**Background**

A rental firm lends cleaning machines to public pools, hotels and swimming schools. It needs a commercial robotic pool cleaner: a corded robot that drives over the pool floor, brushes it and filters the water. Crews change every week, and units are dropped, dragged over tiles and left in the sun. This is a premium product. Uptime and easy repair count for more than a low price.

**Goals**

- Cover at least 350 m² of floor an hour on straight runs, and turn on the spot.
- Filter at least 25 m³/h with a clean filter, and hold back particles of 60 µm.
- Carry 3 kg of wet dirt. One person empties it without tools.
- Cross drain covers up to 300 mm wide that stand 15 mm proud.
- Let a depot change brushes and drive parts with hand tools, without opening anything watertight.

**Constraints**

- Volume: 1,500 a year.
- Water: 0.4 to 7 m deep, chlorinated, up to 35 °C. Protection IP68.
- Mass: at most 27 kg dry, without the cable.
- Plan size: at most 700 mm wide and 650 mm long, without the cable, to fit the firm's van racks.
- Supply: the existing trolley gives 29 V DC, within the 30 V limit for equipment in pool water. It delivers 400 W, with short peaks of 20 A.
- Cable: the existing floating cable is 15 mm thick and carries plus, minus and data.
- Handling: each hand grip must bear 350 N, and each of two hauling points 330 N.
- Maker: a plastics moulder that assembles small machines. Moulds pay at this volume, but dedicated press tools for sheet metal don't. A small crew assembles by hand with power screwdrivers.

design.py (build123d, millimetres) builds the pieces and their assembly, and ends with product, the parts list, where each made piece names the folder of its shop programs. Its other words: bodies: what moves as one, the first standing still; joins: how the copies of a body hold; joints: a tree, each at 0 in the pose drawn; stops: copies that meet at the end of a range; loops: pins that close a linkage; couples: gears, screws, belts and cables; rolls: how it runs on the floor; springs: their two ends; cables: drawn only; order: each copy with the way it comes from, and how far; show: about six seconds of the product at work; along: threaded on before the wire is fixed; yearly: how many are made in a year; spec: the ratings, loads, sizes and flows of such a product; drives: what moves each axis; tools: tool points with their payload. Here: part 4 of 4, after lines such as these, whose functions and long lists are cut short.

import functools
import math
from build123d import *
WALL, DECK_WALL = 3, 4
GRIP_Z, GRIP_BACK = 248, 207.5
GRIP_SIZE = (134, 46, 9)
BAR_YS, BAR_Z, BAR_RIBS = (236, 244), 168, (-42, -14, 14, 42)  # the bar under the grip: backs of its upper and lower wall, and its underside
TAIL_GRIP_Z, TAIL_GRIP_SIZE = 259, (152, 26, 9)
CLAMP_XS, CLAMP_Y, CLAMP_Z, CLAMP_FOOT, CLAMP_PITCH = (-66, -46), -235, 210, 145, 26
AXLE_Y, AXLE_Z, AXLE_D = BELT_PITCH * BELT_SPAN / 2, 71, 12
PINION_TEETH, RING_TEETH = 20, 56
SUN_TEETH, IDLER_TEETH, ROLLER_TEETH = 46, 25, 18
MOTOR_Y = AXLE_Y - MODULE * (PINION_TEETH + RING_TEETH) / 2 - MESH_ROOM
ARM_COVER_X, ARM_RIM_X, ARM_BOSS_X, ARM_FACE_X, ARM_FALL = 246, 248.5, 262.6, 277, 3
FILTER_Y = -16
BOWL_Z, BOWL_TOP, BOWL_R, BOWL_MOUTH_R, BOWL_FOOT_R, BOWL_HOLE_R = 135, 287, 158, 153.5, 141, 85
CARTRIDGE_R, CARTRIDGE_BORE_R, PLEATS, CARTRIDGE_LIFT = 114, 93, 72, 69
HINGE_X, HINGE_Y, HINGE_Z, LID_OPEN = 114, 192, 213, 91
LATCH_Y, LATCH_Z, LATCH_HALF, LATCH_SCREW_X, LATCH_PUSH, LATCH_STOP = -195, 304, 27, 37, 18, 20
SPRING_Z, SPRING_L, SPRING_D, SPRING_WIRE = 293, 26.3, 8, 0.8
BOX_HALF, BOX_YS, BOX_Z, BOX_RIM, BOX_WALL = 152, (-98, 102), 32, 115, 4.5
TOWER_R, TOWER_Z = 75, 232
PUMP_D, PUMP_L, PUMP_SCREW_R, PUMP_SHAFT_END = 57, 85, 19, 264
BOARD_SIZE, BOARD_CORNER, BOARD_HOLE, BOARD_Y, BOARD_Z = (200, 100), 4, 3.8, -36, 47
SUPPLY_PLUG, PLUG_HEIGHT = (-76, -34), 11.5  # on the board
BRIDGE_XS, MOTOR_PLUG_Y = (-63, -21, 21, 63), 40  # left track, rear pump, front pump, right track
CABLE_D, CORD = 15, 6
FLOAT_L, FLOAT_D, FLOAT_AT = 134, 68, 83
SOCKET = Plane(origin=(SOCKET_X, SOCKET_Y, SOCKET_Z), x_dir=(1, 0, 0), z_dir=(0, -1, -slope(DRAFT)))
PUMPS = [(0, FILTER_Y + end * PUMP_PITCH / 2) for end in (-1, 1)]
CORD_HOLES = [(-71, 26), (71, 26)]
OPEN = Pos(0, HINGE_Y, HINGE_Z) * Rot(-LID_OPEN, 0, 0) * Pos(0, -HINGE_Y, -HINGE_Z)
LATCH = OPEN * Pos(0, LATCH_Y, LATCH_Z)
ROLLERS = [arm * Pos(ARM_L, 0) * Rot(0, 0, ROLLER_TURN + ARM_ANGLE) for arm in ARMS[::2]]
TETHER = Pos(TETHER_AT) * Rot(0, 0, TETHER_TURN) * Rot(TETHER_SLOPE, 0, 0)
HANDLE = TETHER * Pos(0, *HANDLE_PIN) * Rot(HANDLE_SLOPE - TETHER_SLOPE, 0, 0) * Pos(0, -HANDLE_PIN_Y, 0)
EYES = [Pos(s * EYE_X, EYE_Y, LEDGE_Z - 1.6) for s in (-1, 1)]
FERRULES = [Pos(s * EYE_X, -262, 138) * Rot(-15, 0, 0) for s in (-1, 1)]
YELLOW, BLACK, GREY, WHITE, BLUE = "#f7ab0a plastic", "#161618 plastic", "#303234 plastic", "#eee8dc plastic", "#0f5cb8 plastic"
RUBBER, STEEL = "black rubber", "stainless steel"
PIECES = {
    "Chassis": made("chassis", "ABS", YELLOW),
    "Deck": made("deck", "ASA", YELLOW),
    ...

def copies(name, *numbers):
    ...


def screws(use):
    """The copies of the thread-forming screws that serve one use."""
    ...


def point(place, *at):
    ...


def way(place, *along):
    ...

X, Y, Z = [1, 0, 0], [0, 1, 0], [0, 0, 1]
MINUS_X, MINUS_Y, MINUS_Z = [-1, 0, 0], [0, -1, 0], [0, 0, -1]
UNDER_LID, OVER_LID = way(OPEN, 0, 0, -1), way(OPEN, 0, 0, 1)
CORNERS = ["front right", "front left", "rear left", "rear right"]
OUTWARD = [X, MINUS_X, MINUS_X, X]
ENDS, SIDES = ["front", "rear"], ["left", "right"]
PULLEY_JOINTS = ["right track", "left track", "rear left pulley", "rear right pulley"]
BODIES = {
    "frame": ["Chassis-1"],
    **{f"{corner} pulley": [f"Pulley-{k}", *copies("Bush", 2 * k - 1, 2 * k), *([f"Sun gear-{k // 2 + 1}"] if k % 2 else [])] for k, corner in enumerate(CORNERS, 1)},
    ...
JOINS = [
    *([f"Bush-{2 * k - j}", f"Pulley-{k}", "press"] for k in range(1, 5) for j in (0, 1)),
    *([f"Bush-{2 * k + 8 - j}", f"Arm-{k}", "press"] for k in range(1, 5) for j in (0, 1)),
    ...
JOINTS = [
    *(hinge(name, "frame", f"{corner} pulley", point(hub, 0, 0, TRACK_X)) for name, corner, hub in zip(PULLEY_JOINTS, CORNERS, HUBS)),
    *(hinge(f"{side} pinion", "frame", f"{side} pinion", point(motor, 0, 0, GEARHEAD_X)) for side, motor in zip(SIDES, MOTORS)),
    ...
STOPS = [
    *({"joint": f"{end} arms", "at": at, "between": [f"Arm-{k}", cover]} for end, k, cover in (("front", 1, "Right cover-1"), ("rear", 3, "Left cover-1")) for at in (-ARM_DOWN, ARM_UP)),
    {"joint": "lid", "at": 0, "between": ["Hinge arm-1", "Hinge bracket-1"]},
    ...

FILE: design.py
# Each track turns one roller, so that no roller ties the two tracks together.
COUPLES = [
    *({"follows": f"{side} pinion", "drive": f"{side} track", "ratio": -RING_TEETH / PINION_TEETH, "between": [f"Pinion-{k}", f"Pulley-{3 - k}"]} for k, side in enumerate(SIDES, 1)),
    *({"follows": f"rear {side} pulley", "drive": f"{side} track", "between": [f"Pulley-{k + 2}", f"Pulley-{3 - k}"], "belt": f"Track-{k}"} for k, side in enumerate(SIDES, 1)),
    *({"follows": f"{end} idler", "drive": PULLEY_JOINTS[2 * k - 2], "ratio": -SUN_TEETH / IDLER_TEETH, "between": [f"Idler-{k}", f"Sun gear-{k}"]} for k, end in enumerate(ENDS, 1)),
    *({"follows": f"{end} roller", "drive": f"{end} idler", "ratio": -IDLER_TEETH / ROLLER_TEETH, "between": [f"Roller gear-{k}", f"Idler-{k}"]} for k, end in enumerate(ENDS, 1)),
]


def cable(d, finish, *points):
    """Points are (place, direction), with the name of a body if it is not the frame."""
    return {"d": d, "finish": finish, "through": [[*(body or ["frame"]), list(at), list(heading)] for at, heading, *body in points]}


def on_board(at):
    return [at[0], BOARD_Y + at[1], BOARD_Z + PLUG_HEIGHT]


def lifting_cord(side, *floor):
    """From its knot in the handle over the floor, up through the ferrule, round the eye and back into the ferrule."""
    ferrule, hole = FERRULES[side > 0], CORD_HOLES[side > 0]
    up, down = way(ferrule, 0, 0, 1), way(ferrule, 0, 0, -1)
    return cable(CORD, "black fabric", *((point(HANDLE, *hole, z), way(HANDLE, 0, 0, -1), "handle") for z in (-2, -9)), *floor,
                 *((point(ferrule, -CORD / 2, 0, z), up) for z in (-7, 7)), (point(ferrule, -9, 0, 26), up), (point(EYES[side > 0], 0, -2, -18.5), X), (point(ferrule, 9, 0, 26), down),
                 *((point(ferrule, CORD / 2, 0, z), down) for z in (7, -7)))


def pump_lead(k, *loop):
    """With a loop that lets the box's cover be lifted to reach the plugs."""
    x = BRIDGE_XS[k + 1]
    return cable(5, RUBBER, ((x * 0.6, PUMPS[k][1], TOWER_Z - BOX_WALL - PUMP_L), MINUS_Z), *loop, (on_board((x, MOTOR_PLUG_Y)), MINUS_Z))


# Supply: 29 V DC, 14 A running and 18 A peak, from the trolley through the floating cable (plus and minus of 4 mm2, data) and the socket to J1, behind a 20 A fuse.
# Rails on the board: 29 V for the four bridges; 5 V, 0.5 A from the step-down converter for Hall sensors and gate drivers; 3.3 V, 0.3 A for controller, gyroscope and compass.
# Left and right gear motor (2.2 A, 3.1 A peak): drivers U6 and U9, plugs J3 and J6. Rear and front pump (4.3 A, 5.5 A peak): drivers U7 and U8, plugs J4 and J5.
# Each driver switches six 60 V MOSFETs of 12 milliohm, which lose 0.7 W together at a pump's current, and chops the current at its motor's peak by a shunt.
# With a full filter the controller slows the pumps to stay at 0.28 N m.
# Each motor's lead carries three phases and five Hall wires. The stop keys are on the console, which cuts the supply.
CABLES = [
    cable(CABLE_D, BLUE, *((point(SOCKET.location, 0, 0, z), way(SOCKET.location, 0, 0, 1)) for z in (36, 43)),
          ((-127, -184, 135), (-0.1, -0.3, 0.95)), ((-123, -203, 186), (0.33, -0.45, 0.83)), ((-101, -224, 211), (0.8, -0.56, 0.2)), *(((x + shift, CLAMP_Y, CLAMP_Z - 0.5), X) for x, shift in zip(CLAMP_XS, (-6, 6))),
          ((4, -238, 250), (0.2, -0.15, 0.97)), ((20, -247, 297), (0.55, -0.2, 0.8)), ((62, -265, 322), (0.82, -0.55, 0.1)), ((101, -299, 308), (0.52, -0.69, -0.5)), ((113, -334, 255), (-0.05, -0.4, -0.9)),
          *((point(TETHER, 0, y, 0), way(TETHER, 0, -1, 0), body) for y, body in ((FLOAT_AT + FLOAT_L / 2, "float"), (FLOAT_AT - FLOAT_L / 2, "float"), (9, "tether clamp"), (-7, "tether clamp"))),
          ((32, -466, CABLE_D / 2), (-0.55, -0.83, 0)), ((-20, -536, CABLE_D / 2), (-0.6, -0.8, 0))),
    lifting_cord(-1, ((-45, -412, CORD / 2), (-0.95, 0.3, 0)), ((-114, -407, CORD / 2), (-0.87, 0.48, 0)), ((-133, -352, 9), (0.3, 0.9, 0.3)), ((-103, -290, 72), (0.2, 0.52, 0.83))),
    lifting_cord(1, ((122, -497, CORD / 2), (1, -0.1, 0)), ((161, -470, CORD / 2), (0.15, 0.99, 0)), ((155, -382, 7), (-0.15, 0.98, 0.12)), ((117, -284, 68), (-0.35, 0.52, 0.78))),
    cable(6, RUBBER, (point(SOCKET.location, 0, 0, -16), Y), ((-100, -58, 94), (0.85, 0.45, 0.1)), (on_board(SUPPLY_PLUG), MINUS_Z)),
    *(cable(5, RUBBER, ((x * 0.55, MOTOR_Y - 17, AXLE_Z + 17), (0, -0.7, 0.7)), (on_board((x, MOTOR_PLUG_Y)), MINUS_Z)) for x in BRIDGE_XS[::3]),
    pump_lead(0, ((14, -68, 108), (0.85, -0.3, -0.4)), ((62, -52, 100), Y), ((14, -24, 96), (-0.9, 0.35, -0.15))),
    pump_lead(1, ((-8, -4, 112), (-0.65, -0.7, -0.3)), ((-52, -44, 84), (0.2, -0.95, -0.25)), ((-6, -52, 80), (0.7, 0.7, 0)), ((17, -16, 84), (0.25, 0.97, 0))),
]


def put(names, heading=None, travel=40, **more):
    names = [names] if isinstance(names, str) else names
    return {"put": names, **({"from": heading, "travel": travel} if heading else {}), **more}


def group(name, first, *steps):
    return {"group": name, "steps": [put(first), *steps]}


def scaled(heading, length):
    return [round(v * length, 3) for v in heading]


def brush_end(k):
    """Steps that hang a roller in its two arms: k is 1 in front and 2 behind. The plain arm is closed first and takes one stub; the other stub then holds the geared arm's cover."""
    geared, plain, out, back = 2 * k - 1, 2 * k, OUTWARD[2 * k - 2], OUTWARD[2 * k - 1]
    ends = ((geared, out, back), (plain, back, out))
    close = lambda j, side: [put(f"@arm {j}", side, 60), put(f"Hub washer-{j}", side), put([f"Hub screw-{j}", *screws(f"arm {j}")], side)]
    return [
        *(group(f"stub {j}", f"Roller hub-{j}", put(f"Roller shaft-{j}", side), put(f"Shaft screw-{j}", inward)) for j, side, inward in ends),
        *(group(f"arm {j}", f"Arm-{j}", put(copies("Bush", 2 * j + 7, 2 * j + 8), inward)) for j, _, inward in ends),
        group(f"roller {k}", f"Roller tube-{k}", put(f"Left-hand sleeve-{k}", out, 260), put(f"Right-hand sleeve-{k}", back, 260), *(put(f"@stub {j}", side) for j, side, _ in ends)),
        put(f"Arm cover-{plain}", back), *close(plain, back), put(f"@roller {k}", path=[scaled(out, 50), scaled(Y, 150 * out[0])]),
        group(f"cover {geared}", f"Arm cover-{geared}", put(f"Idler journal-{k}", out)),
        put(f"@cover {geared}", out, 60), *(put(f"{name}-{k}", out, 50) for name in ("Sun gear", "Idler", "Roller gear")), *close(geared, out),
        *(put(f"{name}-{j}", side) for j, side, _ in ends for name in ("Side brush", "Brush screw")),
    ]


BOX_STEPS = [
    group("tower", "Box cover-1", put(copies("Pump seal", 1, 3), Z), put(copies("Pump seal", 2, 4), Z), put(copies("Pump O-ring", *range(1, 9)), MINUS_Z, 130), *(put([f"Pump motor-{k}", f"Pump rotor-{k}"], MINUS_Z, 160) for k in (1, 2)),
          put(copies("Pump washer", *range(1, 9)), Z), put(copies("Pump screw", *range(1, 9)), Z)),
    *(group(f"gearmotor {k}", [f"Gearmotor-{k}", f"Drive shaft-{k}"], put(f"Motor bracket-{k}", out, 60), put(copies("Motor screw", *range(4 * k - 3, 4 * k + 1)), out)) for k, out in ((1, MINUS_X), (2, X))),
    *(group(f"housing {k}", f"Seal housing-{k}", put([f"Bearing {ring} ring-{k}" for ring in ("inner", "outer")], scaled(out, -1)), *(put(f"Drive seal-{2 * k - j}", out) for j in (1, 0)), put(f"Housing O-ring-{k}", scaled(out, -1)))
      for k, out in ((1, MINUS_X), (2, X))),
    group("motor box", "Motor box-1", *(put(f"@gearmotor {k}", path=[[s * 35, 0, 0], [0, 0, 90]]) for k, s in ((1, 1), (2, -1))),
          *(put(names, out, 50) for k, out in ((1, MINUS_X), (2, X)) for names in (f"@housing {k}", screws(f"housing {k}"))), put(screws("motors"), Z),
          *(put(name, way(SOCKET.location, 0, 0, 1)) for name in ("Socket seal-1", "Cable socket-1")), put("Socket nut-1", path=[way(SOCKET.location, 0, 0, -20), [0, 0, 60]]), put("Drying sachet-1", Z, 100), put("Control board-1", Z, 100), put(screws("board"), Z, 100),
          put("Box seal-1", Z), put("@tower", Z), put(screws("box cover"), Z), put("Drain lip-1", Z, 160), put(copies("Impeller", 1, 2), Z), put(copies("M4 screw", 1, 2), Z), put("Shroud-1", Z), put("Grille-1", Z), put(copies("Grille screw", 1, 2, 3, 4), Z, 60)),
]
CHASSIS_STEPS = [
    put("Chassis-1"), put("Trim weight-1", path=[[0, -8, 0], [0, 0, 200]]), put(copies("M4 screw", 5, 6), Y),
    put(copies("Axle plate", 1, 2), Z, 220), *(put(f"Axle-{k}", out) for k, out in enumerate(OUTWARD, 1)),
    *(put(f"{name}-{k}", path=[scaled(out, -26), [0, 0, 220]]) for k, out in enumerate(OUTWARD[2:], 1) for name in ("Tension cam", "Axle nut")),
    put(copies("Collar washer", 1, 2), MINUS_Z), put(copies("Lifting eye", 1, 2), MINUS_Z), put(copies("Eye washer", 1, 2), Z), put(copies("Eye nut", 1, 2), Z),
    put("@motor box", Z, 250), put(screws("box feet"), MINUS_Z), put("Cable plug-1", path=[way(SOCKET.location, 0, 0, 14), [0, 0, 200]]), put(copies("Cable clamp", 1, 2), Z), put(screws("cable clamps"), Z),
    *(put(name, side) for k, side in ((1, MINUS_X), (2, X)) for name in (f"Pinion-{k}", f"M4 screw-{k + 2}")),
    *(group(f"pulley {k}", f"Pulley-{k}", put(f"Bush-{2 * k - 1}", scaled(out, -1)), put(f"Bush-{2 * k}", out)) for k, out in enumerate(OUTWARD, 1)),
    # A track's guide rib can't pass the teeth of mounted pulleys: they are laid into the slack track, and the three go onto the axles together.
    *(group(f"track {k}", f"Track cord-{k}", put(f"Track-{k}", in_place="poured"), *(put(f"@pulley {j}", side, 90) for j in (3 - k, k + 2))) for k, side in ((1, MINUS_X), (2, X))),
    put("@track 1", MINUS_X, 100), put("@track 2", X, 100),
]
BODY_STEPS = [
    put("Front bumper-1", Y, 110), put(screws("grip"), Y, 70), put(screws("nose"), MINUS_Y), put("Rear bumper-1", MINUS_Y, 60), put(screws("rear bumper"), Y), put(copies("Trim float", 1, 2), Z, 120),
    group("collar", "Collar-1", put("Collar seal-1", UNDER_LID)),
    group("disc", "Lid disc-1", put(copies("Vent", 1, 2), UNDER_LID), put(copies("Vent valve", 1, 2), OVER_LID), put(["Cartridge gasket-1", "Canister gasket-1"], UNDER_LID), put("@collar", OVER_LID)),
    group("lid", "Lid-1", put("Latch spring-1", UNDER_LID), put("Latch-1", way(OPEN, 0, -1, 0)), put("Latch pin-1", path=[[68, 0, 0], scaled(UNDER_LID, 50)]),
          put(copies("Latch washer", 1, 2), UNDER_LID), put(copies("Latch screw", 1, 2), UNDER_LID), put("Duct spacer-1", UNDER_LID, 60), put("Front duct-1", UNDER_LID, 100), put("Rear duct-1", UNDER_LID, 100), put("Duct screw-1", UNDER_LID, 80), put("@disc", UNDER_LID), put(screws("disc"), UNDER_LID),
          put(copies("Hinge arm", 1, 2), UNDER_LID), put(screws("hinge arms"), UNDER_LID)),
    group("deck", "Deck-1", put(copies("Hinge bracket", 1, 2), MINUS_Z, 80), put(screws("brackets"), MINUS_Z, 80), put("@lid", path=[[0, -5, 4], [0, -18, 32], [0, 0, 140]]),
          *(put(f"Hinge pin-{k}", path=[[s * 23, 0, 0], [0, 0, -60]]) for k, s in ((1, 1), (2, -1))), put(copies("Hinge clip", 1, 2, 3, 4), MINUS_Z)),
    put("@deck", Z, 150), put(screws("deck"), Z, 140), *(put(names, side, 90) for cover, side in (("Left", MINUS_X), ("Right", X)) for names in (f"{cover} cover-1", screws(f"{cover.lower()} cover"))),
    put("Corner buffer-1", MINUS_X), put("Corner buffer-2", X),
]
FILTER_STEPS = [
    group("screen", "Screen cage-1", put("Screen mesh-1", MINUS_Z, 120)),
    group("canister", "Canister-1", put(copies("Flap", 1, 2), Z, 170), put(copies("Flap clip", *range(1, 7)), Z, 170), put(copies("Port cap", 1, 2), Z), put(screws("port caps"), Z), put("Bail-1", Z), put("Foot gasket-1", Z, 170), put("@screen", Z, 160)), put("@canister", Z, 230),
    group("cartridge", "Pleats-1", put("Core ring-1", Z, 70), put("End ring-1", MINUS_Z), put("End ring-2", Z)), put("@cartridge", Z, 120),
]
TETHER_STEPS = [
    put(copies("Ferrule", 1, 2), MINUS_Y), put("Float half-1", way(TETHER, 0, 0, 1)), put("Float half-2", way(TETHER, 0, 0, -1)), put("Clamp back-1", way(TETHER, 0, 0, -1)), put("Tether clamp-1", way(TETHER, 0, 0, 1)),
    put(screws("tether"), way(TETHER, 0, 0, 1)), put("Handle-1", way(HANDLE, 0, -1, 0)), put("Handle pin-1", way(TETHER, 1, 0, 0), 90), put(copies("Handle clip", 1, 2), way(HANDLE, 0, 0, 1)),
]

product = {
    "name": "Commercial robotic pool cleaner",
    "yearly": 1500,
    "pieces": PIECES,
    "bodies": BODIES,
    "joins": JOINS,
    "joints": JOINTS,
    "stops": STOPS,
    "loops": [{"between": [f"{ENDS[k]} roller", f"{CORNERS[2 * k + 1]} arm"], "at": point(ROLLERS[k], 0, 0, -ARM_BOSS_X), "axis": X} for k in (0, 1)],
    "couples": COUPLES,
    "springs": [{"copy": "Latch spring-1", "from": ["latch", point(LATCH, 0, -6.5, SPRING_Z - LATCH_Z)], "to": ["lid", point(LATCH, 0, SPRING_L - 6.5, SPRING_Z - LATCH_Z)]}],
    "rolls": {"along": Y, "wheels": [["left track", "Pulley-2"], ["right track", "Pulley-1"]]},
    "drives": [
        *({"joint": f"{side} track", "by": [f"Gearmotor-{k}", f"Drive shaft-{k}"], "rated": 7, "peak": 10, "speed": 174} for k, side in enumerate(SIDES, 1)),
        *({"joint": f"{end} impeller", "by": [f"Pump motor-{k}", f"Pump rotor-{k}"], "rated": 0.28, "peak": 0.36, "speed": 16800} for k, end in enumerate(ENDS[::-1], 1)),
    ],
    "tools": [{"on": "Canister-1", "at": [0, FILTER_Y, BOWL_Z + 40], "payload_kg": 3}],
    "cables": CABLES,
    "order": [*BOX_STEPS, *CHASSIS_STEPS, *brush_end(1), *brush_end(2), *BODY_STEPS, *FILTER_STEPS, *TETHER_STEPS],
    "show": [
        {"move": {"cartridge": -CARTRIDGE_LIFT, "latch": LATCH_PUSH}, "seconds": 0.8},
        {"move": {"lid": LID_OPEN}, "seconds": 1.2},
        {"move": {"latch": 0}, "seconds": 0.3},
        {"move": {"roll": 310, "front impeller": 3240, "rear impeller": 3240}, "seconds": 1.5, "steady": True},
        {"move": {"roll": 420, "front arms": 18, "front impeller": 4320, "rear impeller": 4320}, "seconds": 0.6, "steady": True},
        {"move": {"roll": 530, "front arms": 0, "rear arms": 18, "front impeller": 5400, "rear impeller": 5400}, "seconds": 0.6, "steady": True},
        {"move": {"roll": 320, "rear arms": 0, "front impeller": 7200, "rear impeller": 7200}, "seconds": 1, "steady": True},
    ],
    "spec": {"grams": 24000, "volts": 29, "watts": 400, "ip": 68, "loads": [
        # carried by either grip or hauled out by its eyes, with its dirt and the water that is still in it
        *({"on": "Front bumper-1", "newtons": 350, "way": heading, "at": at} for heading, at in ((Z, [0, BAR_YS[1] + 10, BAR_Z]), (Y, [0, BAR_YS[0], GRIP_Z - GRIP_SIZE[1] / 2 - WALL]))),
        {"on": "Rear bumper-1", "newtons": 350, "way": [0, -0.8, 0.6], "at": [0, -285, TAIL_GRIP_Z + TAIL_GRIP_SIZE[1] / 2]},
        *({"on": f"Lifting eye-{k}", "newtons": 330, "way": MINUS_Y, "at": point(place, 0, -10.5, -14.5)} for k, place in enumerate(EYES, 1)),
    ]},
}
